**Background**

Biology and diagnostics laboratories incubate samples in microplates while mixing them. Existing methods call for a 3 mm circular orbit. Benches are crowded, and many runs go on overnight with nobody present. We need a heated shaker incubator with a cover, for two microplates at a time.

**Goals**

- Take two ANSI/SLAS microplates (127.76 × 85.48 mm footprint), up to 25 mm high and 100 g each.
- Move every well on the same 3 mm circle, at any set speed from 300 to 1,400 rpm.
- Hold the plates firmly at full speed. Loading or removing a plate takes one hand and at most 12 N.
- Warm the plate support from 20 to 70 °C within 15 minutes and hold it within 1 °C.
- Keep condensation off the plate seals.
- The cover lifts with one hand, at most 12 N at its front edge, and stays where it is left.
- Temperature, speed and time are set and read at the front.

**Constraints**

- Size when shut: at most 320 mm wide, 290 mm deep and 180 mm high.
- Mass: at most 8 kg. It must not walk on the bench at any speed.
- Supply: 230 V mains through a standard IEC C14 inlet, at most 200 W.
- A spilled plate, 30 mL, must not reach mains parts.
- Surfaces are wiped with water and 70% ethanol. Plates are filled and sealed elsewhere.
- A heating fault during an unattended run must not overheat the instrument.
- Volume: 2,000 a year.

The maker builds bench instruments. It has machining, sheet-metal work, welding, finishing and assembly, and the usual outside suppliers of castings, forgings, extrusions, plastic and rubber mouldings, springs, electronics, cables and catalogue parts.

---

**What the orbit and the heat demand**

A 3 mm circle is a throw of 1.5 mm. I work the loads at 1,600 rpm, above the 1,400 asked for. The acceleration is then 167.6² × 0.0015 = 42 m/s².

- A 100 g plate pulls 4.2 N at 1,600 rpm and 3.2 N at 1,400.
- Everything that orbits, estimated at 0.94 kg with two 60 g plates, pulls 40 N.
- The platform is 214 × 150 × 5 mm of aluminium, 0.43 kg or 0.39 kJ/K. Heating it by 50 K takes 19.5 kJ.

**Fitting two plates and a drive into the box**

1. **Plates side by side, long edges front to back.** The platform is 214 × 150 mm and the body 280 mm wide. The body needs 66 mm more width and 103 mm more depth than the platform.
   - Turning both plates so that their long edges run across makes the platform about 310 mm wide and the body 376, against 320 allowed.
   - Setting them one behind the other makes the body 317 mm deep, against 290.

2. **Motor beside the crank, with a belt.** Under the 25 mm bearing wells only 15 mm is left above the floor. A 26 mm motor with a 15 mm coupling needs 41 mm there, which raises the instrument from 159 to 185 mm, past the limit. Pulleys of 75 and 35 mm pitch turn the motor's 4,000 rpm into 1,867 at the crank.

**Keeping every well on the same circle**

3. **Three equal cranks.** One is driven and two idle, at the corners of a triangle. With two cranks, the idler can flip each time both throws line up with the line between the shafts. The third crank, off that line, prevents this.

4. **One iron casting for all three shafts.** The drive base is sand-cast iron, and its bearing wells are bored in one set-up so that they stay parallel. Each steel eccentric runs in two 608 bearings and carries two 698 bearings on its post. Wave washers preload each pair with 37 N, against a rocking thrust estimated at 20 N.

5. **Housings that settle before they are fixed.** Three rigid cranks would bind on small errors of pitch. The carrier therefore has 3.8 mm holes for its M3 screws, and is tightened only when the housings stand on their posts.

6. **A weighted pulley.** Three 19 mm holes through the 13 mm steel pulley, on the throw's side at radius 23, remove 29 g each. That gives 29 × 23 × 2.06 = about 1,400 g mm, against 940 g × 1.5 mm = 1,410. A fixed weight cannot follow the load: two 100 g plates alone change the sum by 300 g mm, or 8.4 N at 1,600 rpm.

**Holding a plate that wants to leave**

7. **A sprung corner pusher.** In a plain nest with 0.6 mm of play, friction under a 100 g plate holds only about 0.3 N. The pusher presses 8.6 N lengthwise. Its face is slanted 25°, which adds 8.6 × tan 25° = 4.0 N sideways, above the 3.2 N at 1,400 rpm. At 1,600 rpm friction has to supply the rest. A ramp moves the pusher back as the plate goes down.

**Heat at the plates, not in the case**

8. **Film heaters below and above.** The platform has 72 W and an aluminium plate in the lid 40 W, each with its own thermistor. The warm plate above the seals is there to keep them clear. A self-holding 100 °C cut-out in series with each heater works without the controller.

9. **Phenolic pillars.** Four sleeves, 12 mm outside, 7.5 mm bore and 20 mm long, carry the platform. Made of aluminium, each would conduct 35 W at a difference of 60 K, and four would outdo the heater. In laminate a sleeve passes about 0.06 W. Stainless screws keep the path through the middle small.

10. **Polycarbonate for the lid.** It stays stiff to 120 °C, above the cut-out. The lid plate hangs on 2 mm insulating washers. The cooler base shell is PC-ABS.

**Keeping a spill off the mains**

11. **Collars, then a shield.** 30 mL over the deck's open area, roughly 250 × 170 mm, stands 0.7 mm deep. The deck's openings have 5 mm collars and lie under the platform. The pillars keep about 3.4 mm from their holes all round the orbit. A folded steel shield roofs the supply and inlet, and sheds stray drops forward to slots in the floor.
   - The inlet's earth wire passes the shield's right edge with about 6 mm to spare. Led 6 mm further forward, it would pass within about 2 mm of the cut steel.
   - The platform's cable crosses the edge of the shield's roof only about 1 mm above it. Its two branches therefore run in sleeves to the control board and the earth tab.

**A lid that stays put**

12. **Two friction hinges of 0.5 N m.** The lid's moment when shut is estimated at 0.6 N m, so 1.0 N m of friction holds it. Lifting takes (0.6 + 1.0) / 0.21 m = 7.6 N.

**Making the pieces at 2,000 a year**

- Base shell, lid, hinge cover, plate holders, pushers, knob: injection moulding, with draft, even walls and cored bosses.
- Bumpers and cable grommet: moulded silicone.
- Platform, lid plate, carrier: laser-cut aluminium; the first two are drilled, countersunk and black anodised.
- Chassis and drip shield: laser-cut and bent galvanised steel, with holes clear of the bends. The floor vents end 13 mm in front of the motor leads: between their ties, 92 mm of lead spans 90 mm and can bow √(3 × 90 × 2 / 8) = 8 mm, which would reach vents only 7 mm away.
- Eccentrics, housings, pulleys, pillars, knob cap: turned from bar; the eccentrics' bearing seats are ground.
- Sensor clamps: sawn from an extrusion. Clamp springs: coiled from stainless wire.
- Overlay, window, foam pads: die-cut.
- Bought: motor with driver, 24 V 150 W supply, C14 inlet with switch and fuse, bearings, belt, heaters, sensors, cut-outs, hinges, display, encoder, feet, screws. The circuit boards and cables are made to our drawings.

**Putting it together**

1. Fit circlips, bearings and eccentrics to the drive base, then motor, pulleys and belt, with the weight opposite the throw.
2. Set the housings on their posts, lay the carrier on and screw it down.
3. Fit feet, supply, inlet, earth stud and control board to the chassis; wire the mains; add shield and drive.
4. Build display, knob and overlay into the shell. Fit the heated plate to the lid, and the lid to the shell.
5. Plug in the cables, lower the shell and screw it on from below.
6. Screw the holders, with pushers and springs, to the heated platform. Drop in the pillars, plug in the platform and screw it down from above. It comes off the same way for cleaning.

**Check against the brief**

| Target | Verdict |
|---|---|
| Two SLAS plates, 25 mm high | Met: 39 mm from platform to lid plate, 14 mm clear |
| 3 mm orbit, same for every well | Met by three throws of 1.5 mm |
| 300 to 1,400 rpm | Top speed met by the ratio, 1,867; steady running at 300 to be tested |
| Plates held at 1,400 rpm | Not yet assured: nominally 4.0 N in the weaker direction against 3.2, but a weak spring or friction in the pusher's guide can use up that margin, and only weight and friction keep a 25 mm plate from tipping. With its mass at mid-height, the pull of 3.2 N × 12.5 mm = 40 N mm about a long edge nearly equals the weight's 0.98 N × 42.7 mm = 42, so a hold-down, which the model doesn't have yet, must be worked out and tested before release |
| Loading force 12 N | Estimated 9 N; to be tested |
| 70 °C in 15 min, within 1 °C | 4.5 min for the bare platform without losses; to be tested with full plates |
| Clear seals | To be tested |
| Lid 12 N, stays | 7.6 N by estimate; to be tested |
| Front controls | One push knob and a two-line display provided; firmware still to be written and tested |
| 320 × 290 × 180 mm | Met: 280 × about 255 × 159 |
| 8 kg | Met: 6.3 kg |
| Does not walk | To be tested |
| 230 V, C14, 200 W | Met: heaters and motor take 127 W of the supply's 150 W output; even all 150 W, at a typical efficiency of 85%, draws 150 / 0.85 = 176 W from the mains |
| Spill | Collars stand 5 mm above the deck against a 0.7 mm puddle; splashes through the openings, and the shield, to be tested |
| Ethanol wiping | To be tested on the mouldings |
| Heating fault | Cut-outs provided; to be tested |
| 2,000 a year | Processes chosen for it; not costed |

**Weak spots I accept or must close**

- The counterweight turns below the platform, so a rocking couple, estimated at 1.5 N m, goes into the feet.
- The gap above a low plate is wide, which weakens heating from the lid. The lid temperature that keeps such a plate's seal clear is still to be worked out, then tested.
- No switch stops the motor when the lid opens, and the platform stops anywhere on its circle. This need is missed: before release, a lid switch must stop the motor, and the model doesn't have one. Its type, a place safe from spills, its input on the control board and the firmware behind it have to be worked out; how long the platform then takes to stop has to be tested.
- The wave washers and hinges still need suppliers who confirm their sizes and forces.

design.py (build123d, millimetres) builds the pieces and their assembly, and ends with product, the parts list, where each made piece names the folder of its shop programs. Its other words: bodies: what moves as one, the first standing still; joins: how the copies of a body hold; joints: a tree, each at 0 in the pose drawn; stops: copies that meet at the end of a range; loops: pins that close a linkage; couples: gears, screws, belts and cables; followers: pushed along until they touch; springs: their two ends; order: each copy with the way it comes from, and how far; show: about six seconds of the product at work; pushed: stays until it is moved on; yearly: how many are made in a year; spec: the ratings, loads, sizes and flows of such a product; harnesses: wires and cables with their ends, holds and runs, cut to length; tolerances: datums, sizes and fits that matter, by piece. Part 1 of 3:

FILE: design.py
"""Heated two-plate microplate shaker: 3 mm orbit."""

from math import acos, asin, atan2, copysign, cos, degrees, hypot, radians, sin, tan

from build123d import *


# Base shell
SHELL_WALL, SHELL_Z, DECK_Z, RIDGE_Z = 3, 10, 94, 110
SHELL_HALF, SHELL_FRONT, SHELL_REAR = 140, -128, 125
SHELL_LEANS = (7.5, 12, 2)  # sides, front, rear
SHELL_FRONT_R, SHELL_REAR_R, RIDGE_R, RIDGE_Y = 30, 46, 3, 99
SHELL_BOSSES = [(x, y) for x in (-131, 131) for y in (-88, 60)]
NOTCH_HALF, NOTCH_Z = 76, 80  # opening for the rear panel
WELL, WELL_Y, PILLAR_HOLE, COLLAR_T, COLLAR_H = (56, 76), 22, 22, 2, 5
PORT, PORT_AT, PORT_WALL, PORT_H = (17, 7), (20, 112.7), 1.8, 4.5  # the lid's cable and its plug pass the ridge here
GROMMET_LIP, GROMMET_BARB, GROMMET_SQUEEZE = 1.5, 0.5, 0.15

# Front panel; u runs across it and v up its slope
PANEL_W, PANEL_L, PANEL_R, PANEL_LEAN = 150, 63.5, 6, 22
PANEL = Plane(origin=(0, -121.7, 35), x_dir=(1, 0, 0), z_dir=(0, -cos(radians(PANEL_LEAN)), sin(radians(PANEL_LEAN))))
LCD_AT, KNOB_AT, OVERLAY_T = (-22, 33), (35, 33), 0.5
VIEW, KNOB_HOLE = (68, 18), 8
LCD_OPENING, WINDOW, WINDOW_T = (73.5, 26.5), (78, 31), 1  # the window lies in a rebate
KNOB_D, KNOB_H, KNOB_GAP, CAP_D, CAP_T, CAP_CHAMFER, CAP_SPIGOT = 27, 11.5, 1.5, 25, 1.5, 0.8, (22, 0.5)
KNOB_WALL, HUB_Z, HUB_RING = 1.8, 4, (10.3, 9.5, 3.5)
DISPLAY_POSTS = [(u, v) for u in (-68, 52) for v in (16, 55)]
DISPLAY_POST_L, BOARD_T, DISPLAY_BOARD = 12, 1.6, (130, 50)
LCD_HOLES = [(LCD_AT[0] + u, LCD_AT[1] + v) for u in (-37.5, 37.5) for v in (-15.5, 15.5)]  # 1602 module

# Lid, drawn shut about its hinge axis
HINGE_Y, HINGE_Z, LID_OPEN = 103, 118, 90
LID_WALL, LID_RIM, LID_TOP, LID_HALF, LID_FRONT, LID_REAR = 2.5, -23, 41, 128, -213, 6.5
LID_LEANS = (11, 6, 1)  # sides, front, rear
LID_CORNER_R, LID_TOP_R, LID_REAR_R = 30, 20, 10
LID_EDGE = [(-5, LID_RIM), (3, -3.5)]  # the rim climbs over the ridge
LID_POSTS, POST_D, BUMPER_D, BUMPER_L, BUMPER_END = [(-110, -195), (110, -195)], 9, 12, 16, 3
POCKETS_HALF, POCKETS_Y, POCKET_RIB = 78, -194, 1.5
RIB_T, RIB_H, GUSSET_Z = 1.5, 3, -7
LID_STUDS, STUD_D, STUD_Z = [(-29.5, -182), (29.5, -182)], 5, 25  # they guide the plate's front edge
LID_PLATE, LID_PLATE_Y, LID_PLATE_Z, LID_PLATE_R = (190, 153, 3), -102.5, 27, 7
LID_PLATE_SCREWS = [(x, y) for x in (-86, 86) for y in (-68, 0, 68)] + [(0, 68)]
LID_WASHER = (8, 3.2, 2)  # keeps the hot plate off its bosses
COVER_HALF, COVER_WALL, COVER_Z, COVER_STEP, COVER_SCREWS = 71, 2, -6, 0.5, [(-39, -6), (39, -6)]
HINGE_XS, HINGE_L, HINGE_T, HINGE_BARREL, HINGE_PITCH = (-54, 54), 22, 3, 7, 13
HINGE_REACH, FIXED_LEAF, MOVING_LEAF, HINGE_WEBS = 7.5, 15.7, 11.2, 26
FIXED_SCREWS = [(x + s * HINGE_PITCH / 2, HINGE_Y + HINGE_REACH) for x in HINGE_XS for s in (-1, 1)]
MOVING_SCREWS = [(x, -HINGE_REACH) for x, _ in FIXED_SCREWS]

# Platform and plate holders
PLATFORM, PLATFORM_Z, PLATFORM_R = (214, 150, 5), 106, 4
SBS_L, SBS_W, SBS_R, SBS_FLANGE, MICROPLATE_H, WELL_PITCH = 127.76, 85.48, 3.2, 2.41, 20, 9  # ANSI/SLAS footprint, flange and wells; taller than the standard plate
NEST_XS, NEST, NEST_FRONT, LEAD_IN_Z, LEAD_IN = (-53, 53), (86.1, 128.4), -67.5, 6.5, 30  # SBS nest
HOLDER_W, HOLDER_L, HOLDER_H, RAIL_T, BLOCK_W, BLOCK_H = 99, 147, 9, 4, 11, 10
SIDE_PADS, REAR_RIB, BOSS_OUTSIDE, BOSS_PILOT = [(-64, 7), (50, 4)], 3, 6.5, 2.4  # pads by middle and length; bosses for 2.9 tapping screws
BLOCK_CORE, HOLDER_SCREWS = 2.7, [(-46.3, -65.5), (46.3, -65.5), (-26, 69), (26, 69)]
PLATE_AT = ((NEST[0] - SBS_W) / 2, NEST_FRONT + SBS_L / 2)

# Pusher: its slanted face bears on the plate's rear left corner and wedges it into the front right one
PUSHER_X, PUSHER_W, PUSHER_L, PUSHER_H, PUSHER_EAR, PUSHER_PLAY, PUSHER_TRAVEL, PUSHER_SLANT = -40.2, 10, 10.4, 7, 1.8, 0.3, 1.2, 25
PUSHER_RAMP = [(0, 0.8), (1.1, 4.4), (3.3, PUSHER_H)]  # its top lies behind any plate that the nest lets in
PUSHER_Y = (PLATE_AT[1] + SBS_L / 2 - SBS_R + SBS_R / cos(radians(PUSHER_SLANT))
            + (PUSHER_X - PLATE_AT[0] + SBS_W / 2 - SBS_R) * tan(radians(PUSHER_SLANT)))
GUIDE_FRONT, GUIDE_WALL, RINSE_W = 63, 1.8, 6
SPRING_D, SPRING_WIRE, SPRING_FREE, SPRING_SEAT, SPRING_Z = 4.5, 0.6, 10.7, 4, 2.4  # 8.6 N lengthwise and 4 N sideways; 100 g pulls 4.2 N at 1600 rpm
SPRING_L = HOLDER_L / 2 - GUIDE_WALL - PUSHER_Y - SPRING_SEAT

# Heaters and their sensors
FILM_T, PLATFORM_FILM, LID_FILM, FILM_WINDOW, FILM_HOLE = 0.3, (190, 112), (158, 122), (40, 60, 16), 14  # windows by width, length and middle
PLATFORM_FOAM_T, PLATFORM_FOAM_WINDOW, FOAM_HOLE = 2, (68, 88, WELL_Y), 34  # it orbits round the deck's collars
LID_FOAM_T, LID_FOAM_WINDOW = 4, (52, 84, 28)
CLAMP, CUTOUT, THERMISTOR_D, THERMISTOR_X = (30, 20, 5), (7.5, 20, 3.6), 3, 11.5
PLATFORM_EARTH, PLATFORM_CLIP = (-5.5, 41), (5.5, 32)  # M3, each under a holder's rail
CLAMP_SCREWS = [(x, y) for x in (-6.5, 6.5) for y in (-6.5, 6.5)]

# Chassis
CHASSIS_Z, CHASSIS_T, CHASSIS_GAP, REAR_PANEL_HALF, REAR_PANEL_H = 10, 2, 0.5, 79, 74
FLOOR_Z = CHASSIS_Z + CHASSIS_T
FEET = [(x, y) for x in (-112, 112) for y in (-98, 85)]
SUPPLY, SUPPLY_AT = (159, 97, 30), (-24, 69)
SUPPLY_HOLES = [(x, y) for x in (-58.5, 58.5) for y in (-38.5, 38.5)]
INLET_AT, INLET_CUT, EARTH_AT = (42, 50), (47.5, 27.5), (92, 96)  # IEC 60320 C14 with fuse and switch
TAB_Z, TAB_AT, TAB_H = FLOOR_Z + 4.8, 9, 12  # the platform's earth, above the nut of the inlet's
FLOOR_VENTS, REAR_VENTS = [(x, -106) for x in range(-70, 71, 10)], [(x, 48) for x in range(-56, 1, 8)]
VENT_L, VENT_W, DRAINS = 26, 4, [(x, 17) for x in (-92, -60, -3, 55)]
CONTROL_BOARD, CONTROL_AT, CONTROL_Z = (56, 104), (103, -27), 20
CONTROL_HOLES = [(x, y) for x in (-24, 24) for y in (-48, 48)]

# Drip shield: it roofs the mains parts, sheds toward the drains and keeps the 24 V cables off them
SHIELD_T, SHIELD_R, K_FACTOR, SHIELD_XS = 1, 1, 0.38, (-106, 72, 90)  # left edge, right edge, right edge of the roof
SHIELD_FLATS = [(13, 90), (31, -75), (21, 60), (20, -68), (68, -95), (14, 0)]  # foot, wall, step, riser, roof and flange, each with the bend after it
SHIELD_FEET, SHIELD_EARS, SHIELD_TAB, SHIELD_EDGE, SHIELD_LIP = (-35, 30), (-66, 9), 14, 6, 4

# Cable clips, each placed by its screw
P_CLIP_W, P_CLIP_T, P_CLIP_REACH, CLIP_BOSS_L, PLATFORM_CABLE, LID_CABLE = 8, 1.2, 7, 7.5, 4.8, 3.2
CARRIER_CLIP, SHIELD_CLIP, RIDGE_CLIP, LID_CLIP = (41, 32), (83, 26), (78, 114), (-28, -20.5)
CARRIER_TIE, PLUG_X, PLUG_Z = (29, 17), 7.5, 4.5  # the platform's plug pair is tied to the carrier

# Drive, about the driven eccentric
DRIVE_Y, THROW, CRANKS = -5, 1.5, [(0, 0), (-50, -50), (50, -50)]
TABLE, TABLE_AT, TABLE_Z, TABLE_R, CAST_DRAFT = (192, 92, 10), (-25, -25), 52, 14, 1.5
LEGS, LEG_D, BOSS_D, BOSS_L = [(-107, 8), (-107, -58), (0, -58), (57, 8)], 18, 33, 25
BEARING_BORE, BEARING_D, BEARING_W, BEARING_GAP = 8, 22, 7, 6  # two 608-2Z on each journal
POST_BEARING_D, POST_BEARING_W, POST_BEARING_GAP, HOUSING_BORE = 19, 6, 1, 17  # two 698-2Z on each post
BEARING_FIT, SEAT_LEAD = 0.01, 0.6  # M7 and g6: the load turns with the inner rings, so only the outer ones are tight
BEARING_SEAT, HOUSING_SEAT, JOURNAL_D = (d - BEARING_FIT for d in (BEARING_D, POST_BEARING_D, BEARING_BORE))
WAVE_WASHER, WAVE_TURNS, WAVES, WAVE_H, SHIM = (11.6, 8.2, 0.25), 3, 2.5, 1.3, (14, 8, 0.5)  # preloads each pair against the rocking thrust
STACK, HOUSING_L = 2 * BEARING_W + BEARING_GAP + WAVE_H + SHIM[2], 2 * POST_BEARING_W + POST_BEARING_GAP
BORE_CLIP, BORE_SLOT = (23, 18, 1), 1.1  # DIN 472
BORE_GROOVES = (-BEARING_W - BORE_CLIP[2], -BEARING_W - BEARING_GAP + BORE_CLIP[2] - BORE_SLOT)
SHOULDER_D, ECCENTRIC_D, ECCENTRIC_FLAT, BODY_Z, POST_Z, POST_L = 11, 16, 7, (1, 15), 16.5, HOUSING_L + WAVE_H
CLIP_T, CLIP_GROOVE, CLIP_SLOT, JOURNAL_L = 0.8, 7.6, 0.9, STACK + 2.5  # DIN 471
HOUSING_D, HOUSING_T, HOUSING_NECK, HOUSING_PCD, HOUSING_TURNS = 40, 8.5, 23, 33, (180, 0, 0)
CARRIER_T, CARRIER_Z = 4, TABLE_Z + POST_Z + HOUSING_T
PILLARS, PILLAR_D, PILLAR_BORE, PILLAR_NUT = [(x, y) for x in (-75, 75) for y in (-30, 30)], 12, 7.5, (7.1, 4, 8)
PILLAR_L = PLATFORM_Z - PLATFORM[2] - CARRIER_Z - CARRIER_T
MOTOR_X, MOTOR_D, MOTOR_L, MOTOR_PCD, MOTOR_SHAFT, MOTOR_SPIGOT = -69.7, 42, 26, 30, 5, 16
BELT_D, BIG_PITCH, SMALL_PITCH, PULLEY_Z, PULLEY_T, GROOVE_Z, SET_SCREW_Z = 3, 75, 35, 53.5, 13, 3.5, 9
GROOVE_FLANK, GROOVE_FLOOR = 20, 2
ECCENTRIC_FIT, FLAT_W, FLAT_Z, SMALL_HUB = 0.03, 6, PULLEY_Z + SET_SCREW_Z - TABLE_Z, 11
POST_THREAD, LEG_THREAD, MOTOR_HEAD = 9, 13, (6.5, 3.5)
BALANCE_D, BALANCE_R, BALANCE_ANGLES = 19, 23, (-58, 0, 58)  # drilled on the throw's side: 1400 g mm against 0.94 kg in orbit

EDGE_BREAK = 0.4
UP, DOWN = (Align.CENTER, Align.CENTER, Align.MIN), (Align.CENTER, Align.CENTER, Align.MAX)
SUNK = {2: (2.4, 4.5), 2.5: (2.9, 5.6), 3: (3.4, 6.7), 4: (4.5, 9)}  # clearance hole and ISO 10642 head
CLINCH = {3: (6.3, 4.2, 1.5), 4: (7.9, 5.4, 2)}  # a self-clinching nut's body, shank and height


def slope(angle):
    return tan(radians(angle))


def polar(r, angle):
    return r * cos(radians(angle)), r * sin(radians(angle))


def at(z, points):
    return [Location((x, y, z)) for x, y in points]


def under(z, points):
    return [Location((x, y, z), (180, 0, 0)) for x, y in points]


def countersink(size, depth):
    CounterSinkHole(SUNK[size][0] / 2, SUNK[size][1] / 2, depth, counter_sink_angle=90, mode=Mode.SUBTRACT)


def ring(outside, inside, height):
    with BuildPart() as part:
        Cylinder(outside / 2, height, align=UP)
        Hole(inside / 2)
    return part.part


def across(outline, half=200):
    """A side profile (y, z), drawn out along x."""
    with BuildPart() as prism:
        with BuildSketch(Plane.YZ):
            Polygon(*outline, align=None)
        extrude(amount=half, both=True)
    return prism.part


def tapered(half, front, rear, z0, z1, leans, inset):
    """A box whose sides, front and rear lean in above z0; inset moves these four faces inward."""
    side_in, front_in, rear_in = ([inset / cos(radians(a)) + h * slope(a) for h in (0, z1 - z0)] for a in leans)
    with BuildPart() as box:
        with BuildSketch(Plane.XZ):
            Polygon((side_in[0] - half, z0), (half - side_in[0], z0), (half - side_in[1], z1), (side_in[1] - half, z1), align=None)
        extrude(amount=300, both=True)
        add(across([(front + front_in[0], z0), (rear - rear_in[0], z0), (rear - rear_in[1], z1), (front + front_in[1], z1)]), mode=Mode.INTERSECT)
    return box.part


def pin(d, length, draft=0.5):
    """A drafted boss or core pin along +z, d across at z = 0; a negative draft narrows it."""
    return Solid.make_cone(d / 2, d / 2 + length * slope(draft), length)


def shell_form(inset):
    """The base shell's outside, or the room within it."""
    with BuildPart() as form:
        add(tapered(SHELL_HALF, SHELL_FRONT, SHELL_REAR, SHELL_Z, RIDGE_Z + 20, SHELL_LEANS, inset))
        upright = [e for e in form.edges() if SHELL_Z + 1 < e.center().Z < RIDGE_Z]
        fillet([e for e in upright if e.center().Y < 0], SHELL_FRONT_R - inset)
        fillet([e for e in upright if e.center().Y > 0], SHELL_REAR_R - inset)
        with BuildSketch(Plane.YZ) as side:
            deck, ridge, foot = DECK_Z - inset, RIDGE_Z - inset, RIDGE_Y + inset
            Polygon((-200, 0), (200, 0), (200, ridge), (foot + 2, ridge), (foot, deck), (-200, deck), align=None)
            fillet([v for v in side.vertices() if abs(v.X - foot) < 0.1], RIDGE_R + inset)
            if not inset:
                fillet([v for v in side.vertices() if abs(v.X - foot - 2) < 0.1], RIDGE_R + 1)
        extrude(amount=200, both=True, mode=Mode.INTERSECT)
        if not inset:
            crease = [e for e in form.edges() if e.bounding_box().min.Z > DECK_Z - 0.1]
            fillet([e for e in crease if not (e.bounding_box().size.X > 200 and RIDGE_Y - 5 < e.center().Y < RIDGE_Y + 8)], RIDGE_R)
    return form.part


def panel_recess(inset):
    with BuildPart() as recess:
        with BuildSketch(PANEL.offset(-inset)):
            with Locations((0, -inset)):
                RectangleRounded(PANEL_W + 2 * inset, PANEL_L + 30, PANEL_R + inset, align=(Align.CENTER, Align.MIN))
        extrude(amount=70, taper=-2)
    return recess.part


def panel_window():
    """The LCD's opening and the window's rebate run along y, the way the mould's slide draws out."""
    with BuildPart() as window:
        for (width, height), depth in ((LCD_OPENING, SHELL_WALL), ([v + 0.4 for v in WINDOW], WINDOW_T)):
            shift = depth * slope(PANEL_LEAN)
            with BuildSketch(PANEL):
                with Locations((LCD_AT[0], LCD_AT[1] - shift / 2)):
                    Rectangle(width, height + shift)
            extrude(amount=depth / cos(radians(PANEL_LEAN)), dir=(0, 1, 0))
    return window.part


def deck_openings(grow):
    with BuildSketch() as openings:
        with Locations((0, WELL_Y + DRIVE_Y)):
            RectangleRounded(WELL[0] + 2 * grow, WELL[1] + 2 * grow, 8 + grow)
        with Locations(*[(x, y + DRIVE_Y) for x, y in PILLARS]):
            Circle(PILLAR_HOLE / 2 + grow)
    return openings.sketch


def port(grow):
    return PORT[0] + 2 * grow, PORT[1] + 2 * grow


def shell_outside():
    """The base shell before it is hollowed."""
    with BuildPart() as outside:
        add(shell_form(0))
        add(panel_recess(0), mode=Mode.SUBTRACT)
        with BuildSketch(Plane.XY.offset(DECK_Z)):
            add(deck_openings(COLLAR_T))
        extrude(amount=COLLAR_H, taper=1)
        with BuildSketch(Plane.XY.offset(DECK_Z + COLLAR_H)):
            add(deck_openings(0))
        extrude(amount=-COLLAR_H - SHELL_WALL, taper=1, mode=Mode.SUBTRACT)
        with BuildSketch(Plane(origin=(*PORT_AT, RIDGE_Z))):
            SlotOverall(*port(PORT_WALL))
        extrude(amount=PORT_H, taper=1)
        with BuildSketch(Plane(origin=(*PORT_AT, RIDGE_Z + PORT_H))):
            SlotOverall(*PORT)
        extrude(amount=-PORT_H - SHELL_WALL, taper=0.5, mode=Mode.SUBTRACT)
        with BuildSketch(Plane.XY.offset(HINGE_Z - HINGE_BARREL / 2)):  # heels that the hinges bear on
            with Locations(*[(x, HINGE_Y + FIXED_LEAF - 1.4) for x in HINGE_XS]):
                Rectangle(HINGE_L - 2, 1.8)
        extrude(amount=-6, taper=-1)
        with Locations(under(HINGE_Z - HINGE_BARREL / 2, FIXED_SCREWS)):
            add(pin(7.5, 6, 1))
            add(pin(4, 6, -0.2), mode=Mode.SUBTRACT)  # heat-set inserts
    return outside.part


def shell_moulding():
    clip_boss = (*RIDGE_CLIP, RIDGE_Z - SHELL_WALL - CLIP_BOSS_L)
    with BuildPart() as room:
        add(shell_form(SHELL_WALL))
        add(panel_recess(SHELL_WALL), mode=Mode.SUBTRACT)
        with Locations(at(FLOOR_Z, SHELL_BOSSES)):
            add(pin(9, DECK_Z), mode=Mode.SUBTRACT)
        with BuildSketch(Plane.XY.offset(FLOOR_Z)):
            with Locations(*[(x + copysign(5, x), y) for x, y in SHELL_BOSSES]):
                Rectangle(6, 2)  # ties each boss to the wall
        extrude(amount=40, taper=-0.5, mode=Mode.SUBTRACT)
        with Locations(clip_boss):
            add(pin(BOSS_OUTSIDE, CLIP_BOSS_L), mode=Mode.SUBTRACT)
    with BuildPart() as cores:
        with Locations(clip_boss):
            add(pin(BOSS_PILOT, CLIP_BOSS_L, -0.5))
        with Locations(at(FLOOR_Z, SHELL_BOSSES)):
            add(pin(5, 48, -0.5))  # heat-set inserts
        add(shell_form(SHELL_WALL), mode=Mode.INTERSECT)
    with BuildPart() as shell:
        add(shell_outside())
        add([room.part, cores.part, panel_window()], mode=Mode.SUBTRACT)
        with BuildSketch(Plane.XZ.offset(-SHELL_REAR - 5)) as notch:
            with Locations((0, SHELL_Z - 1)):
                Trapezoid(2 * NOTCH_HALF + 2, NOTCH_Z - SHELL_Z + 1, 87, align=(Align.CENTER, Align.MIN))
            fillet(notch.vertices().group_by(Axis.Y)[-1], 5)
        extrude(amount=15, mode=Mode.SUBTRACT)
    return shell.part


def make_base_shell():
    with BuildPart() as shell:
        add(shell_moulding())
        with Locations(PANEL):
            with Locations(KNOB_AT):
                Hole(KNOB_HOLE / 2, SHELL_WALL)
            with Locations(*DISPLAY_POSTS):
                countersink(3, SHELL_WALL)
    return shell.part


def make_grommet():
    """Seals the ridge's port and grips the lid's cable, on which it goes before the plug."""
    with BuildPart() as grommet:
        with BuildSketch():
            SlotOverall(*port(GROMMET_LIP))
        extrude(amount=GROMMET_LIP)
        with BuildSketch():
            SlotOverall(*port(GROMMET_SQUEEZE))
        extrude(amount=-PORT_H - SHELL_WALL, taper=0.5)
        with BuildSketch(Plane.XY.offset(-PORT_H - SHELL_WALL)):
            SlotOverall(*port(GROMMET_BARB))
        extrude(amount=-GROMMET_LIP, taper=30)
        Hole(LID_CABLE / 2)
    return grommet.part


def lid_form(inset):
    """The lid's outside, or the room within it."""
    with BuildPart() as form:
        add(tapered(LID_HALF, LID_FRONT, LID_REAR, LID_RIM, LID_TOP - inset, LID_LEANS, inset))
        fillet([e for e in form.edges() if e.center().Y < LID_PLATE_Y * 1.5 and LID_RIM + 1 < e.center().Z < LID_TOP / 2], LID_CORNER_R - inset)
        fillet([e for e in form.faces().sort_by(Axis.Z)[-1].edges() if e.center().Y < -20], LID_TOP_R - inset)
        fillet([e for e in form.faces().sort_by(Axis.Y)[-1].edges() if e.center().Z > LID_RIM + 1], LID_REAR_R - inset)
    return form.part


def below_lid():
    return across([(-300, -80), (80, -80), (80, LID_EDGE[1][1]), *LID_EDGE[::-1], (-300, LID_RIM)])


def make_lid():
    boss_z, post_z = LID_PLATE_Z + LID_PLATE[2] + LID_WASHER[2], LID_RIM - 1 + BUMPER_END
    plate_bosses = at(boss_z, [(x, y + LID_PLATE_Y) for x, y in LID_PLATE_SCREWS])
    bosses = [(plate_bosses, 7.5, 4), (at(HINGE_BARREL / 2, MOVING_SCREWS), 7, 4), (at(COVER_Z + COVER_WALL, COVER_SCREWS), 6.5, 3.5),  # for heat-set inserts
              (at(LID_TOP - LID_WALL - CLIP_BOSS_L, [LID_CLIP]), BOSS_OUTSIDE, BOSS_PILOT), (at(STUD_Z, LID_STUDS), STUD_D, 2)]
    with BuildPart() as ribs:
        for y in (LID_PLATE_Y, -HINGE_REACH):
            with BuildSketch(Plane.XY.offset(LID_RIM + 2)):
                with Locations((0, y)):
                    Rectangle(2 * LID_HALF, RIB_T - 0.5)
            extrude(amount=LID_TOP - LID_RIM, taper=-0.5)
        with BuildSketch(Plane.XZ) as clear:  # leaves only the ribs' strips along the walls
            Polygon((3 - LID_HALF, LID_RIM), (LID_HALF - 3, LID_RIM), (LID_HALF - 20, LID_TOP - LID_WALL - RIB_H), (20 - LID_HALF, LID_TOP - LID_WALL - RIB_H), align=None)
            fillet(clear.vertices().group_by(Axis.Y)[-1], LID_TOP_R)
        extrude(amount=300, both=True, mode=Mode.SUBTRACT)
    with BuildPart() as room:
        add(lid_form(LID_WALL))
        add(ribs.part, mode=Mode.SUBTRACT)
        with BuildSketch(Plane.XY.offset(HINGE_BARREL / 2)):  # webs take the stop's load from the rear wall to the hinges
            with Locations(*[(x, 1 - HINGE_REACH) for x in HINGE_XS]):
                Rectangle(HINGE_WEBS, 2.2, align=(Align.CENTER, Align.MIN))
                with GridLocations(HINGE_WEBS, 0, 2, 1):
                    Rectangle(RIB_T, 20, align=(Align.CENTER, Align.MIN))
            with Locations(*[(x + copysign(4.3, x), y - 0.8) for x, y in COVER_SCREWS]):
                Rectangle(4, 4.4)
        extrude(amount=LID_TOP, taper=-0.5, mode=Mode.SUBTRACT)
        with BuildSketch(Plane.XY.offset(LID_RIM)):
            with Locations((0, POCKETS_Y)):
                Rectangle(2 * POCKETS_HALF, 30, align=(Align.CENTER, Align.MAX))
        extrude(amount=LID_TOP - LID_RIM, taper=-0.5, mode=Mode.SUBTRACT)
        with Locations(at(post_z, LID_POSTS)):
            add(pin(POST_D, LID_TOP - post_z), mode=Mode.SUBTRACT)
        with BuildSketch(Plane.XY.offset(GUSSET_Z)):  # a gusset ties each post to the front wall
            with Locations(*LID_POSTS):
                Rectangle(RIB_T - 0.3, 20, align=(Align.CENTER, Align.MAX))
        extrude(amount=LID_TOP - GUSSET_Z, taper=-0.5, mode=Mode.SUBTRACT)
        for places, outside, _ in bosses:
            with Locations(places):
                add(pin(outside, 45), mode=Mode.SUBTRACT)
    with BuildPart() as cores:
        pitch = (2 * POCKETS_HALF - POCKET_RIB) / 3
        with BuildSketch(Plane.XY.offset(LID_RIM)):
            with Locations((0, POCKETS_Y - POCKET_RIB)), GridLocations(pitch, 0, 3, 1):
                Rectangle(pitch - POCKET_RIB, 30, align=(Align.CENTER, Align.MAX))
        extrude(amount=LID_TOP - LID_RIM, taper=0.5)
        with Locations(at(post_z, LID_POSTS)):
            add(pin(POST_D - 3, 54, -0.5))
        for places, _, inside in bosses:
            with Locations(places):
                add(pin(inside, 8.5 * inside, -0.5))
        add(lid_form(LID_WALL), mode=Mode.INTERSECT)
    with BuildPart() as lid:
        add(lid_form(0))
        add([room.part, cores.part, below_lid()], mode=Mode.SUBTRACT)
        with BuildSketch(Plane.XZ.offset(-LID_REAR - 1)):  # notches for the hinges and the cable
            with Locations(*[(x, -5) for x in (*HINGE_XS, PORT_AT[0])]):
                Trapezoid(HINGE_L + 2.2, 23, 89, align=(Align.CENTER, Align.MIN))
        extrude(amount=5, mode=Mode.SUBTRACT)
    return lid.part


COVER_FACE = [(3.2, COVER_Z + COVER_STEP), (0, COVER_Z + COVER_STEP), (-0.3, COVER_Z), (-13, COVER_Z), (-19, LID_PLATE_Z - 4), (-25.5, LID_PLATE_Z - 4)]
COVER_EDGE = [(-25.5, LID_PLATE_Z - 2), (-17.4, LID_PLATE_Z - 2), (-16, 35), (-3, 35), (2, 28), (3.1, -4)]


def cover_outside():
    with BuildPart() as outside:
        add(across(COVER_FACE + COVER_EDGE))
        add(tapered(COVER_HALF - 0.7, -50, 50, COVER_Z, LID_TOP, (-1, 0, 0), 0), mode=Mode.INTERSECT)
        fillet([e for e in outside.edges() if e.center().Z < COVER_Z + 0.1 and e.center().Y < -12], 1)
        with Locations(under(COVER_Z, COVER_SCREWS)):
            countersink(2.5, COVER_WALL)
    return outside.part


def make_hinge_cover():
    with BuildPart() as room:
        add(across([(10, COVER_Z + COVER_WALL), (10, LID_TOP), (-17.4, LID_TOP), COVER_EDGE[1], (-11.4, COVER_Z + COVER_WALL)]))
        add(tapered(COVER_HALF - 0.7, -50, 50, COVER_Z, LID_TOP, (-1, 0, 0), COVER_WALL), mode=Mode.INTERSECT)
    with BuildPart() as cover:
        add(cover_outside())
        add(room.part, mode=Mode.SUBTRACT)
    return cover.part


def make_bumper():
    with BuildPart() as bumper:
        Cylinder(BUMPER_D / 2, BUMPER_L, align=UP)
        fillet(bumper.edges().group_by(Axis.Z)[0], 0.6)
        with Locations((0, 0, BUMPER_END)):
            add(pin(POST_D - 0.3, BUMPER_L), mode=Mode.SUBTRACT)  # stretched over the post
        Hole(2)
    return bumper.part


def make_lid_plate():
    with BuildPart() as plate:
        with BuildSketch():
            RectangleRounded(*LID_PLATE[:2], LID_PLATE_R)
        extrude(amount=LID_PLATE[2])
        with Locations(under(0, LID_PLATE_SCREWS)):
            countersink(3, LID_PLATE[2])
        with Locations(under(0, CLAMP_SCREWS)):
            countersink(2, LID_PLATE[2])
    return plate.part


PLATFORM_HOLES = [(nest + x, y) for nest in NEST_XS for x, y in HOLDER_SCREWS]


def make_platform():
    with BuildPart() as platform:
        with BuildSketch():
            RectangleRounded(*PLATFORM[:2], PLATFORM_R)
        extrude(amount=-PLATFORM[2])
        with Locations(*PILLARS):
            countersink(4, PLATFORM[2])
        with Locations(*CLAMP_SCREWS):
            countersink(2, PLATFORM[2])
        with Locations(*PLATFORM_HOLES):
            Hole(1.6)
        with Locations(PLATFORM_EARTH, PLATFORM_CLIP):
            Hole(1.5)
    return platform.part


def holder_outside():
    rear, rear_bosses = HOLDER_L / 2 - RAIL_T / 2, HOLDER_SCREWS[2:]
    with BuildPart() as outside:
        with BuildSketch() as rails:
            Rectangle(HOLDER_W, HOLDER_L)
            with Locations((0, -RAIL_T)):
                Rectangle(HOLDER_W - 2 * RAIL_T, HOLDER_L, mode=Mode.SUBTRACT)
            fillet([v for v in rails.vertices() if abs(v.X) > HOLDER_W / 2 - 1], 1.5)
        extrude(amount=HOLDER_H, taper=0.5)
        with BuildSketch():  # pads and a rib locate the plate; the pusher's guide
            for y, length in SIDE_PADS:
                with Locations((0, y)):
                    Rectangle(HOLDER_W - RAIL_T, length)
            with Locations((rear_bosses[1][0], rear)):
                Rectangle(REAR_RIB, 15, align=(Align.CENTER, Align.MAX))
            with Locations((rear_bosses[0][0] + BOSS_OUTSIDE / 2, rear)):
                Rectangle(24, rear - GUIDE_FRONT, align=Align.MAX)
        extrude(amount=HOLDER_H, taper=0.5)
        with Locations(rear_bosses[1]):
            add(pin(BOSS_OUTSIDE, HOLDER_H, -0.5))
        with BuildSketch():
            with Locations((0, -HOLDER_L / 2)), GridLocations(HOLDER_W - BLOCK_W, 0, 2, 1):
                RectangleRounded(BLOCK_W, NEST_FRONT + HOLDER_L / 2 + 2, 1.5, align=(Align.CENTER, Align.MIN))
        extrude(amount=BLOCK_H, taper=0.5)
        for z, flare in ((0, 0.5), (LEAD_IN_Z, LEAD_IN)):
            with BuildSketch(Plane(origin=(0, NEST_FRONT, z))):
                Rectangle(*NEST, align=(Align.CENTER, Align.MIN))
            extrude(amount=BLOCK_H, taper=-flare, mode=Mode.SUBTRACT)
    return outside.part


def make_holder():
    with BuildPart() as holder:
        add(holder_outside())
        with BuildSketch():  # the pusher's room, open at both ends so that it rinses through
            with Locations((PUSHER_X, HOLDER_L / 2 - GUIDE_WALL)):
                Rectangle(PUSHER_W + 2 * PUSHER_PLAY, 15, align=(Align.CENTER, Align.MAX))
                Rectangle(PUSHER_W + 2 * (PUSHER_EAR + PUSHER_PLAY), HOLDER_L / 2 - GUIDE_FRONT - 2 * GUIDE_WALL, align=(Align.CENTER, Align.MAX))
            with Locations((PUSHER_X + PUSHER_W / 2, GUIDE_FRONT + GUIDE_WALL)):
                Rectangle(RINSE_W, 15, align=Align.MIN)
            with Locations((0, GUIDE_WALL - HOLDER_L / 2)):  # each block's core opens into the nest's corner
                with GridLocations(HOLDER_W - BLOCK_W, 0, 2, 1):
                    Rectangle(BLOCK_W - 2 * GUIDE_WALL, BLOCK_CORE, align=(Align.CENTER, Align.MIN))
                with GridLocations(HOLDER_W - 2 * (BLOCK_W - GUIDE_WALL) + BLOCK_CORE, 0, 2, 1):
                    Rectangle(BLOCK_CORE, 2 * BLOCK_CORE, align=(Align.CENTER, Align.MIN))
        extrude(amount=PUSHER_H + PUSHER_PLAY, taper=0.5, mode=Mode.SUBTRACT)
        with Locations(*HOLDER_SCREWS):
            add(pin(BOSS_PILOT, HOLDER_H - 1.5, -0.5), mode=Mode.SUBTRACT)
    return holder.part


def pusher_outside():
    ears = PUSHER_Y + PUSHER_L - GUIDE_FRONT - GUIDE_WALL - PUSHER_TRAVEL  # they stop it when the nest is empty
    with BuildPart() as outside:
        with BuildSketch():
            with Locations((0, PUSHER_L)):
                Rectangle(PUSHER_W, PUSHER_L + PUSHER_W / 2, align=(Align.CENTER, Align.MAX))
                Rectangle(PUSHER_W + 2 * PUSHER_EAR, ears, align=(Align.CENTER, Align.MAX))
        extrude(amount=PUSHER_H, taper=0.5)
        with Locations(Rot(0, 0, PUSHER_SLANT)):
            add(across([(-PUSHER_W, 0), (0, 0), *PUSHER_RAMP, (-PUSHER_W, PUSHER_H)]), mode=Mode.SUBTRACT)
    return outside.part


def make_pusher():
    with BuildPart() as pusher:
        add(pusher_outside())
        with BuildSketch():
            with Locations((0, SPRING_SEAT)):
                Rectangle(SPRING_D + 0.5, PUSHER_L, align=(Align.CENTER, Align.MIN))
        extrude(amount=SPRING_D + 0.4, taper=0.5, mode=Mode.SUBTRACT)
    return pusher.part


def make_sensor_clamp():
    with BuildPart() as clamp:
        Box(*CLAMP, align=UP)
        Box(CUTOUT[0] + 0.3, CLAMP[1], CUTOUT[2], align=UP, mode=Mode.SUBTRACT)
        with Locations((THERMISTOR_X, 0)):
            Box(THERMISTOR_D + 0.2, CLAMP[1], THERMISTOR_D, align=UP, mode=Mode.SUBTRACT)
        with Locations(*CLAMP_SCREWS):
            Hole(1)
    return clamp.part


def pad(size, thickness, window, pillar_hole=0):
    """A heater film or its foam, with a window for the sensor clamp and the leads."""
    with BuildPart() as part:
        with BuildSketch():
            RectangleRounded(*size, 5)
            with Locations((0, window[2])):
                RectangleRounded(*window[:2], 3, mode=Mode.SUBTRACT)
            if pillar_hole:
                with Locations(*PILLARS):
                    Circle(pillar_hole / 2, mode=Mode.SUBTRACT)
        extrude(amount=thickness)
    return part.part


def make_platform_foam():
    return pad(PLATFORM_FILM, PLATFORM_FOAM_T, PLATFORM_FOAM_WINDOW, FOAM_HOLE)


def make_lid_foam():
    return pad(LID_FILM, LID_FOAM_T, LID_FOAM_WINDOW)


def make_overlay():
    with BuildPart() as overlay:
        with BuildSketch() as outline:
            with Locations((0, 0.3)):
                Rectangle(PANEL_W - 0.6, PANEL_L - 0.3, align=(Align.CENTER, Align.MIN))
            fillet(outline.vertices().group_by(Axis.Y)[0], PANEL_R)
            with Locations(LCD_AT):
                RectangleRounded(*VIEW, 0.5, mode=Mode.SUBTRACT)
            with Locations(KNOB_AT):
                Circle(5, mode=Mode.SUBTRACT)
        extrude(amount=OVERLAY_T)
    return overlay.part


def make_window():
    with BuildPart() as window:
        with BuildSketch():
            RectangleRounded(*WINDOW, 1)
        extrude(amount=WINDOW_T)
    return window.part


def knob_outside():
    with BuildPart() as outside:
        add(pin(KNOB_D, KNOB_H + CAP_SPIGOT[1], -3))
        with Locations((0, 0, KNOB_H)):
            Cylinder(CAP_SPIGOT[0] / 2 + 0.1, 1, align=UP, mode=Mode.SUBTRACT)  # locates the cap
    return outside.part


def make_knob():
    with BuildPart() as knob:
        add(knob_outside())
        add(pin(KNOB_D - 4, KNOB_H - KNOB_WALL, -2), mode=Mode.SUBTRACT)
        with Locations((0, 0, HUB_Z)):
            add(pin(HUB_RING[1], KNOB_H - KNOB_WALL - HUB_Z))
        with BuildSketch():  # a spring ring shuts the slit hub
            Rectangle(12, 1.5)
        extrude(amount=KNOB_H - KNOB_WALL, taper=1, mode=Mode.SUBTRACT)
        with BuildSketch():  # grips the encoder's 6 mm D shaft
            Circle(2.98)
            with Locations((0, 1.48)):
                Rectangle(6, 3, align=(Align.CENTER, Align.MIN), mode=Mode.SUBTRACT)
        extrude(amount=10, mode=Mode.SUBTRACT)
    return knob.part


def make_knob_cap():
    with BuildPart() as cap:
        Cylinder(CAP_SPIGOT[0] / 2, CAP_SPIGOT[1], align=UP)
        with Locations((0, 0, CAP_SPIGOT[1])):
            Cylinder(CAP_D / 2, CAP_T, align=UP)
        chamfer(cap.edges().group_by(Axis.Z)[-1], CAP_CHAMFER)
    return cap.part


# The rear panel is bent up parallel to the shell's rear wall; REAR lies on its outer face, with y up.
CHASSIS_INSET = SHELL_WALL + CHASSIS_GAP
CHASSIS_HALF = SHELL_HALF - CHASSIS_INSET - (FLOOR_Z - SHELL_Z) * slope(SHELL_LEANS[0])
CHASSIS_FRONT = SHELL_FRONT + CHASSIS_INSET + (FLOOR_Z - SHELL_Z) * slope(SHELL_LEANS[1])
CHASSIS_REAR, REAR_BEND = SHELL_REAR - CHASSIS_INSET, 90 + SHELL_LEANS[2]
BEND_SETBACK = 2 * CHASSIS_T * slope(REAR_BEND / 2)
REAR = Plane(origin=(0, CHASSIS_REAR, CHASSIS_Z), x_dir=(-1, 0, 0), z_dir=(0, *polar(1, SHELL_LEANS[2])))
CONTROL_POSTS = [(CONTROL_AT[0] + x, CONTROL_AT[1] + y) for x, y in CONTROL_HOLES]
SUPPLY_SCREWS = [(SUPPLY_AT[0] + x, SUPPLY_AT[1] + y) for x, y in SUPPLY_HOLES]
LEG_SCREWS = [(x, y + DRIVE_Y) for x, y in LEGS]


def bend_axis(turn):
    """Height of a bend's axis above the drip shield's dry face."""
    return SHIELD_T + SHIELD_R if turn > 0 else -SHIELD_R


def shield_folds():
    """Where each flat of the drip shield starts in the blank, and the frame that takes it to its place."""
    starts, frames = [0], [Pos(0, 0, FLOOR_Z)]
    for length, turn in SHIELD_FLATS[:-1]:
        end = starts[-1] + length
        starts.append(end + radians(abs(turn)) * (SHIELD_R + K_FACTOR * SHIELD_T))
        frames.append(frames[-1] * Pos(0, end, bend_axis(turn)) * Rot(turn, 0, 0) * Pos(0, -starts[-1], -bend_axis(turn)))
    to_panel = -CHASSIS_T - SHIELD_T - REAR.to_local_coords(frames[-1].position).Z
    return starts, [Pos(0, to_panel / REAR.z_dir.Y) * frame for frame in frames]


SHIELD_STARTS, SHIELD_FRAMES = shield_folds()
SHIELD_L = SHIELD_STARTS[-1] + SHIELD_FLATS[-1][0]
SHIELD_HOLES = [*[(0, (x, SHIELD_EDGE)) for x in SHIELD_FEET], *[(5, (x, SHIELD_L - SHIELD_EDGE)) for x in SHIELD_EARS], (4, (SHIELD_CLIP[0], SHIELD_STARTS[4] + SHIELD_CLIP[1]))]
*SHIELD_FIXINGS, ON_ROOF = [SHIELD_FRAMES[flat] * Pos(*place) for flat, place in SHIELD_HOLES]
ON_FEET, ON_EARS = SHIELD_FIXINGS[:2], SHIELD_FIXINGS[2:]


def shield_blank():
    (left, right, wing), (_, wall, _, _, roof, flange) = SHIELD_XS, SHIELD_STARTS
    with BuildSketch() as blank:
        Polygon((left, wall + 1), (right, wall + 1), (right, roof + 3), (wing, roof + 15), (wing, flange - 14), (right, flange - 5), (right, flange + SHIELD_LIP),
                (-NOTCH_HALF, flange + SHIELD_LIP), (-NOTCH_HALF, flange - 5), (left, flange - 14), align=None)
        fillet(blank.vertices(), 2)
        for xs, y, side in ((SHIELD_FEET, 0, Align.MIN), (SHIELD_EARS, SHIELD_L, Align.MAX)):
            with Locations(*[(x, y) for x in xs]):
                RectangleRounded(SHIELD_TAB, 2 * SHIELD_TAB, 2, align=(Align.CENTER, side))
        with Locations(*[place for _, place in SHIELD_HOLES]):
            Circle(CLINCH[3][1] / 2, mode=Mode.SUBTRACT)
    return blank.sketch


def make_drip_shield():
    with BuildPart() as shield:
        for start, frame, (length, turn) in zip(SHIELD_STARTS, SHIELD_FRAMES, SHIELD_FLATS):
            with BuildPart(mode=Mode.PRIVATE) as flat:
                with BuildSketch():
                    add(shield_blank())
                    with Locations((0, start)):
                        Rectangle(2 * SHELL_HALF, length, align=(Align.CENTER, Align.MIN), mode=Mode.INTERSECT)
                extrude(amount=SHIELD_T)
                if turn:
                    revolve(flat.faces().group_by(Axis.Y)[-1], Axis((0, start + length, bend_axis(turn)), (turn, 0, 0)), abs(turn))
            add(frame * flat.part)
    return shield.part


def chassis_floor():
    with BuildSketch() as floor:
        with Locations((0, CHASSIS_FRONT)):
            Rectangle(2 * CHASSIS_HALF, CHASSIS_REAR - BEND_SETBACK - 2 - CHASSIS_FRONT, align=(Align.CENTER, Align.MIN))
        fillet(floor.vertices().group_by(Axis.Y)[0], SHELL_FRONT_R - 2)
        fillet(floor.vertices().group_by(Axis.Y)[-1], SHELL_REAR_R - 6)
        with Locations((0, CHASSIS_REAR - BEND_SETBACK)):
            Rectangle(2 * REAR_PANEL_HALF, 4, align=(Align.CENTER, Align.MAX))
        for d, places in ((5, SHELL_BOSSES), (CLINCH[4][1], FEET), (5.5, LEG_SCREWS), (3.8, SUPPLY_SCREWS), (4.2, CONTROL_POSTS), (4, [EARTH_AT]),
                          (4, [(p.position.X, p.position.Y) for p in ON_FEET])):
            with Locations(*places):
                Circle(d / 2, mode=Mode.SUBTRACT)
        with Locations(*FLOOR_VENTS):
            SlotOverall(VENT_L, VENT_W, rotation=90, mode=Mode.SUBTRACT)
        with Locations(*DRAINS):
            SlotOverall(VENT_L, VENT_W, mode=Mode.SUBTRACT)
    return floor.sketch


def rear_panel():
    """Seen from behind, from the end of the bend upward."""
    with BuildSketch() as panel:
        with Locations((0, BEND_SETBACK)):
            Rectangle(2 * REAR_PANEL_HALF, REAR_PANEL_H - BEND_SETBACK, align=(Align.CENTER, Align.MIN))
        fillet(panel.vertices().group_by(Axis.Y)[-1], 4)
        with Locations((-INLET_AT[0], INLET_AT[1])):
            RectangleRounded(*INLET_CUT, 1, mode=Mode.SUBTRACT)
        with Locations(*[(-x, y) for x, y in REAR_VENTS]):
            SlotOverall(VENT_L, VENT_W, rotation=90, mode=Mode.SUBTRACT)
        with Locations(*[tuple(REAR.to_local_coords(p.position))[:2] for p in ON_EARS]):
            Circle(2, mode=Mode.SUBTRACT)
    return panel.sketch


def make_chassis():
    with BuildPart() as chassis:
        with BuildSketch(Plane.XY.offset(CHASSIS_Z)):
            add(chassis_floor())
        extrude(amount=CHASSIS_T)
        with BuildSketch(Plane.XZ.offset(BEND_SETBACK - CHASSIS_REAR)):
            with Locations((0, CHASSIS_Z + CHASSIS_T / 2)):
                Rectangle(2 * REAR_PANEL_HALF, CHASSIS_T)
        revolve(axis=Axis((0, CHASSIS_REAR - BEND_SETBACK, FLOOR_Z + CHASSIS_T), (1, 0, 0)), revolution_arc=REAR_BEND)
        with BuildSketch(REAR):
            add(rear_panel())
        extrude(amount=-CHASSIS_T)
    return chassis.part


MOTOR_SCREWS = [(MOTOR_X + x, y) for x, y in (polar(MOTOR_PCD / 2, a) for a in (45, 135, 225, 315))]
LEG_L, MOTOR_PAD = TABLE_Z - FLOOR_Z, 1


def drive_casting(stock):
    """The drive base as cast, its top on z = 0, with stock on the faces that are milled."""
    underside = MOTOR_PAD - TABLE[2]
    with BuildPart() as casting:
        with BuildSketch(Plane.XY.offset(underside)):
            with Locations(TABLE_AT):
                RectangleRounded(*TABLE[:2], TABLE_R)
        extrude(amount=stock - underside, taper=-CAST_DRAFT)
        for d, length, places in ((LEG_D, LEG_L + stock, LEGS), (BOSS_D, BOSS_L, CRANKS)):
            with Locations(at(-length, places)):
                add(pin(d - 2 * stock * slope(CAST_DRAFT) * (places is LEGS), length + underside, CAST_DRAFT))
        roots = [e for e in casting.edges().filter_by(GeomType.CIRCLE) if e.is_closed and abs(e.center().Z - underside) < 0.01]
        fillet(roots, 2.5)
        with Locations((MOTOR_X, 0, underside)):
            Cone(MOTOR_D / 2 - 2 - stock, MOTOR_D / 2 - 1, MOTOR_PAD + stock, align=DOWN)
    return casting.part


def make_drive_base():
    with BuildPart() as base:
        add(drive_casting(0))
        with Locations(at(0, CRANKS) + under(-BOSS_L, CRANKS)):
            CounterSinkHole(BEARING_SEAT / 2, BEARING_SEAT / 2 + SEAT_LEAD, BOSS_L, counter_sink_angle=90)
        for z in BORE_GROOVES:  # two circlips between the bearings hold the eccentric up and down
            with Locations(at(z, CRANKS)):
                Cylinder(BORE_CLIP[0] / 2, BORE_SLOT, align=UP, mode=Mode.SUBTRACT)
        with Locations((MOTOR_X, 0)):
            Hole(MOTOR_SPIGOT / 2 + 0.25)
        with Locations(*MOTOR_SCREWS):
            CounterBoreHole(1.7, MOTOR_HEAD[0] / 2, MOTOR_HEAD[1])
        with Locations(under(-LEG_L, LEGS)):
            Hole(2.5, LEG_THREAD)
            Hole(2.1, LEG_THREAD + 3)
    return base.part


def make_eccentric():
    with BuildPart() as shaft:
        Cylinder(JOURNAL_D / 2, JOURNAL_L, align=DOWN)
        chamfer(shaft.edges().group_by(Axis.Z)[0], EDGE_BREAK)
        with Locations((0, 0, -STACK - CLIP_SLOT)):
            add(ring(SHOULDER_D, CLIP_GROOVE, CLIP_SLOT), mode=Mode.SUBTRACT)
        Cylinder(SHOULDER_D / 2, BODY_Z[0], align=UP)
        with Locations((0, 0, BODY_Z[0])):
            Cylinder((ECCENTRIC_D - ECCENTRIC_FIT) / 2, BODY_Z[1] - BODY_Z[0], align=UP)
        with Locations((THROW, 0, BODY_Z[1])):
            Cylinder(SHOULDER_D / 2, POST_Z - BODY_Z[1], align=UP)
        with Locations((THROW, 0, POST_Z)):
            Cylinder(JOURNAL_D / 2, POST_L, align=UP)
        chamfer(shaft.edges().group_by(Axis.Z)[-1], EDGE_BREAK)
        with Locations((THROW, 0, POST_Z + POST_L)):
            Hole(2, POST_THREAD)
            Hole(1.65, POST_THREAD + 3)
        with Locations((ECCENTRIC_FLAT, 0, FLAT_Z)):  # the flat keys the weight opposite the throw
            Box(2, ECCENTRIC_D, FLAT_W, align=(Align.MIN, Align.CENTER, Align.CENTER), mode=Mode.SUBTRACT)
    return shaft.part


HOUSING_SCREWS = [polar(HOUSING_PCD / 2, a) for a in (90, 210, 330)]


def make_bearing_housing():
    with BuildPart() as housing:
        Cylinder(HOUSING_D / 2, HOUSING_T, align=UP)
        chamfer(housing.edges().filter_by(GeomType.CIRCLE), EDGE_BREAK)
        Cylinder(HOUSING_NECK / 2, HOUSING_L, align=UP)
        Hole(HOUSING_BORE / 2)
        with Locations(Pos(0, 0, HOUSING_L), Rot(180, 0, 0)):
            CounterSinkHole(HOUSING_SEAT / 2, HOUSING_SEAT / 2 + SEAT_LEAD, POST_BEARING_W, counter_sink_angle=90)
        with Locations(*HOUSING_SCREWS):
            Hole(1.5)
    return housing.part

HOUSINGS = [Pos(*place) * Rot(0, 0, turn) for place, turn in zip(CRANKS, HOUSING_TURNS)]
CARRIER_SCREWS = [tuple((housing * Pos(*place)).position)[:2] for housing in HOUSINGS for place in HOUSING_SCREWS]


def make_carrier():
    with BuildPart() as carrier:
        with BuildSketch() as outline:
            Polygon((-84, 39), (-84, -38), (-66, -70), (66, -70), (84, -38), (84, 39), align=None)
            fillet(outline.vertices(), 8)
            with Locations((-53, 1), (53, 1)):
                RectangleRounded(36, 44, 10, mode=Mode.SUBTRACT)
            with Locations((0, -40)):
                RectangleRounded(50, 36, 10, mode=Mode.SUBTRACT)
            with Locations(CARRIER_TIE), GridLocations(0, 9, 1, 2):
                Circle(2, mode=Mode.SUBTRACT)
            for d, places in ((HOUSING_NECK + 1, CRANKS), (PILLAR_NUT[0], PILLARS), (CLINCH[3][1], [CARRIER_CLIP]),
                              (3.8, CARRIER_SCREWS)):  # the housings stand on their posts before they are screwed fast
                with Locations(*places):
                    Circle(d / 2, mode=Mode.SUBTRACT)
        extrude(amount=CARRIER_T)
    return carrier.part


def make_pillar():
    return ring(PILLAR_D, PILLAR_BORE, PILLAR_L)


def groove_half(r):
    """Half the width of the V groove, r outside the belt's middle."""
    return (BELT_D / 2 / sin(radians(GROOVE_FLANK)) + r) * slope(GROOVE_FLANK)


def pulley(pitch, bore, hub):
    """A pulley for the round belt, with an M4 set screw in the hub, reached from the rim along +x."""
    with BuildPart() as part:
        Cylinder(pitch / 2 + BELT_D / 2, PULLEY_T, align=UP)
        chamfer(part.edges().filter_by(GeomType.CIRCLE), EDGE_BREAK)
        Hole(bore / 2)
        with BuildSketch(Plane.XZ):
            Polygon(*[(pitch / 2 + r, GROOVE_Z + s * groove_half(r)) for r, s in ((-GROOVE_FLOOR, -1), (BELT_D, -1), (BELT_D, 1), (-GROOVE_FLOOR, 1))], align=None)
        revolve(mode=Mode.SUBTRACT)
        with Locations(Location((0, 0, SET_SCREW_Z), (0, 90, 0))):
            Cylinder(2, hub, align=UP, mode=Mode.SUBTRACT)
            with Locations((0, 0, hub)):
                Cylinder(2.25, pitch, align=UP, mode=Mode.SUBTRACT)
    return part.part


def make_weighted_pulley():
    with BuildPart() as part:
        add(pulley(BIG_PITCH, ECCENTRIC_D, BALANCE_R))
        with Locations(*[polar(BALANCE_R, a) for a in BALANCE_ANGLES]):
            Hole(BALANCE_D / 2)
    return part.part


def make_motor_pulley():
    return pulley(SMALL_PITCH, MOTOR_SHAFT, SMALL_HUB)


def board(size, centre, holes):
    with BuildPart() as part:
        with BuildSketch():
            with Locations(centre):
                RectangleRounded(*size, 2)
            for d, places in holes:
                with Locations(*places):
                    Circle(d / 2, mode=Mode.SUBTRACT)
        extrude(amount=BOARD_T)
    return part.part


def make_control_board():
    return board(CONTROL_BOARD, (0, 0), [(3.2, CONTROL_HOLES)])


ENCODER_LUGS = [(KNOB_AT[0], KNOB_AT[1] + v) for v in (-5.6, 5.6)]
DISPLAY_AT = tuple((a + b) / 2 for a, b in zip(DISPLAY_POSTS[0], DISPLAY_POSTS[-1]))


def make_display_board():
    return board(DISPLAY_BOARD, DISPLAY_AT, [(3.2, DISPLAY_POSTS), (2.5, LCD_HOLES), (2.6, ENCODER_LUGS)])


# Bought units and standard parts, most of them


def make_microplate():
    with BuildPart() as plate:
        with BuildSketch():
            RectangleRounded(SBS_W, SBS_L, SBS_R)
        extrude(amount=SBS_FLANGE)
        with BuildSketch():  # the fluted skirt
            Rectangle(SBS_W - 8, SBS_L - 8)
            with GridLocations(WELL_PITCH, SBS_L - 12, 9, 2):
                Circle(4)
            with GridLocations(SBS_W - 12, WELL_PITCH, 2, 12):
                Circle(4)
        extrude(amount=MICROPLATE_H)
        with BuildSketch(Plane.XY.offset(MICROPLATE_H)):
            RectangleRounded(SBS_W - 3.3, SBS_L - 3.3, 2)
        extrude(amount=-1.5)
        Box(SBS_W - 9, SBS_L - 9, 2, align=UP, mode=Mode.SUBTRACT)
        with Locations((0, 0, MICROPLATE_H)), GridLocations(WELL_PITCH, WELL_PITCH, 8, 12):
            Hole(3.5, MICROPLATE_H - 3)
    return plate.part


def make_heater(size, pillar_hole=0):
    with BuildPart() as heater:
        add(pad(size, FILM_T, FILM_WINDOW, pillar_hole))
        with Locations((-FILM_WINDOW[0] / 2 + 1, 4)):
            Box(6, 12, 2.6, align=UP)  # the leads' patch
    return heater.part


def make_hinge_leaf(length, knuckles):
    with BuildPart() as leaf:
        with Locations((0, HINGE_BARREL / 2 + 0.3, -HINGE_BARREL / 2)):
            Box(HINGE_L, length - HINGE_BARREL / 2 - 0.3, HINGE_T, align=(Align.CENTER, Align.MIN, Align.MIN))
        for x, width in knuckles:
            with Locations((x, 0, -HINGE_BARREL / 2)):
                Box(width, 5, HINGE_T, align=(Align.CENTER, Align.MIN, Align.MIN))
            with Locations(Location((x, 0, 0), (0, 90, 0))):
                Cylinder(HINGE_BARREL / 2, width)
        with Locations(Rot(0, 90, 0)):
            Cylinder(2, HINGE_L, mode=Mode.ADD if len(knuckles) > 1 else Mode.SUBTRACT)  # pin, or friction bore
        with Locations((0, HINGE_REACH, HINGE_T - HINGE_BARREL / 2)), GridLocations(HINGE_PITCH, 0, 2, 1):
            countersink(3, HINGE_T)
    return leaf.part


def make_motor():
    with BuildPart() as motor:
        Cylinder(MOTOR_D / 2, MOTOR_L, align=DOWN)
        fillet(motor.edges().group_by(Axis.Z)[0], 2)
        Cylinder(MOTOR_SPIGOT / 2, 2, align=UP)
        with Locations((0, 0, 2)):
            Hole(MOTOR_SHAFT / 2 + 0.05, 20)
        with PolarLocations(MOTOR_PCD / 2, 4, 45):
            Hole(1.5, 5)
    return motor.part


def make_motor_shaft():
    with BuildPart() as shaft:
        with Locations((0, 0, -18)):
            Cylinder(MOTOR_SHAFT / 2 - 0.01, 42, align=UP)
        with Locations((2, 0, 12)):
            Box(2, MOTOR_SHAFT, 12, align=(Align.MIN, Align.CENTER, Align.MIN), mode=Mode.SUBTRACT)
    return shaft.part
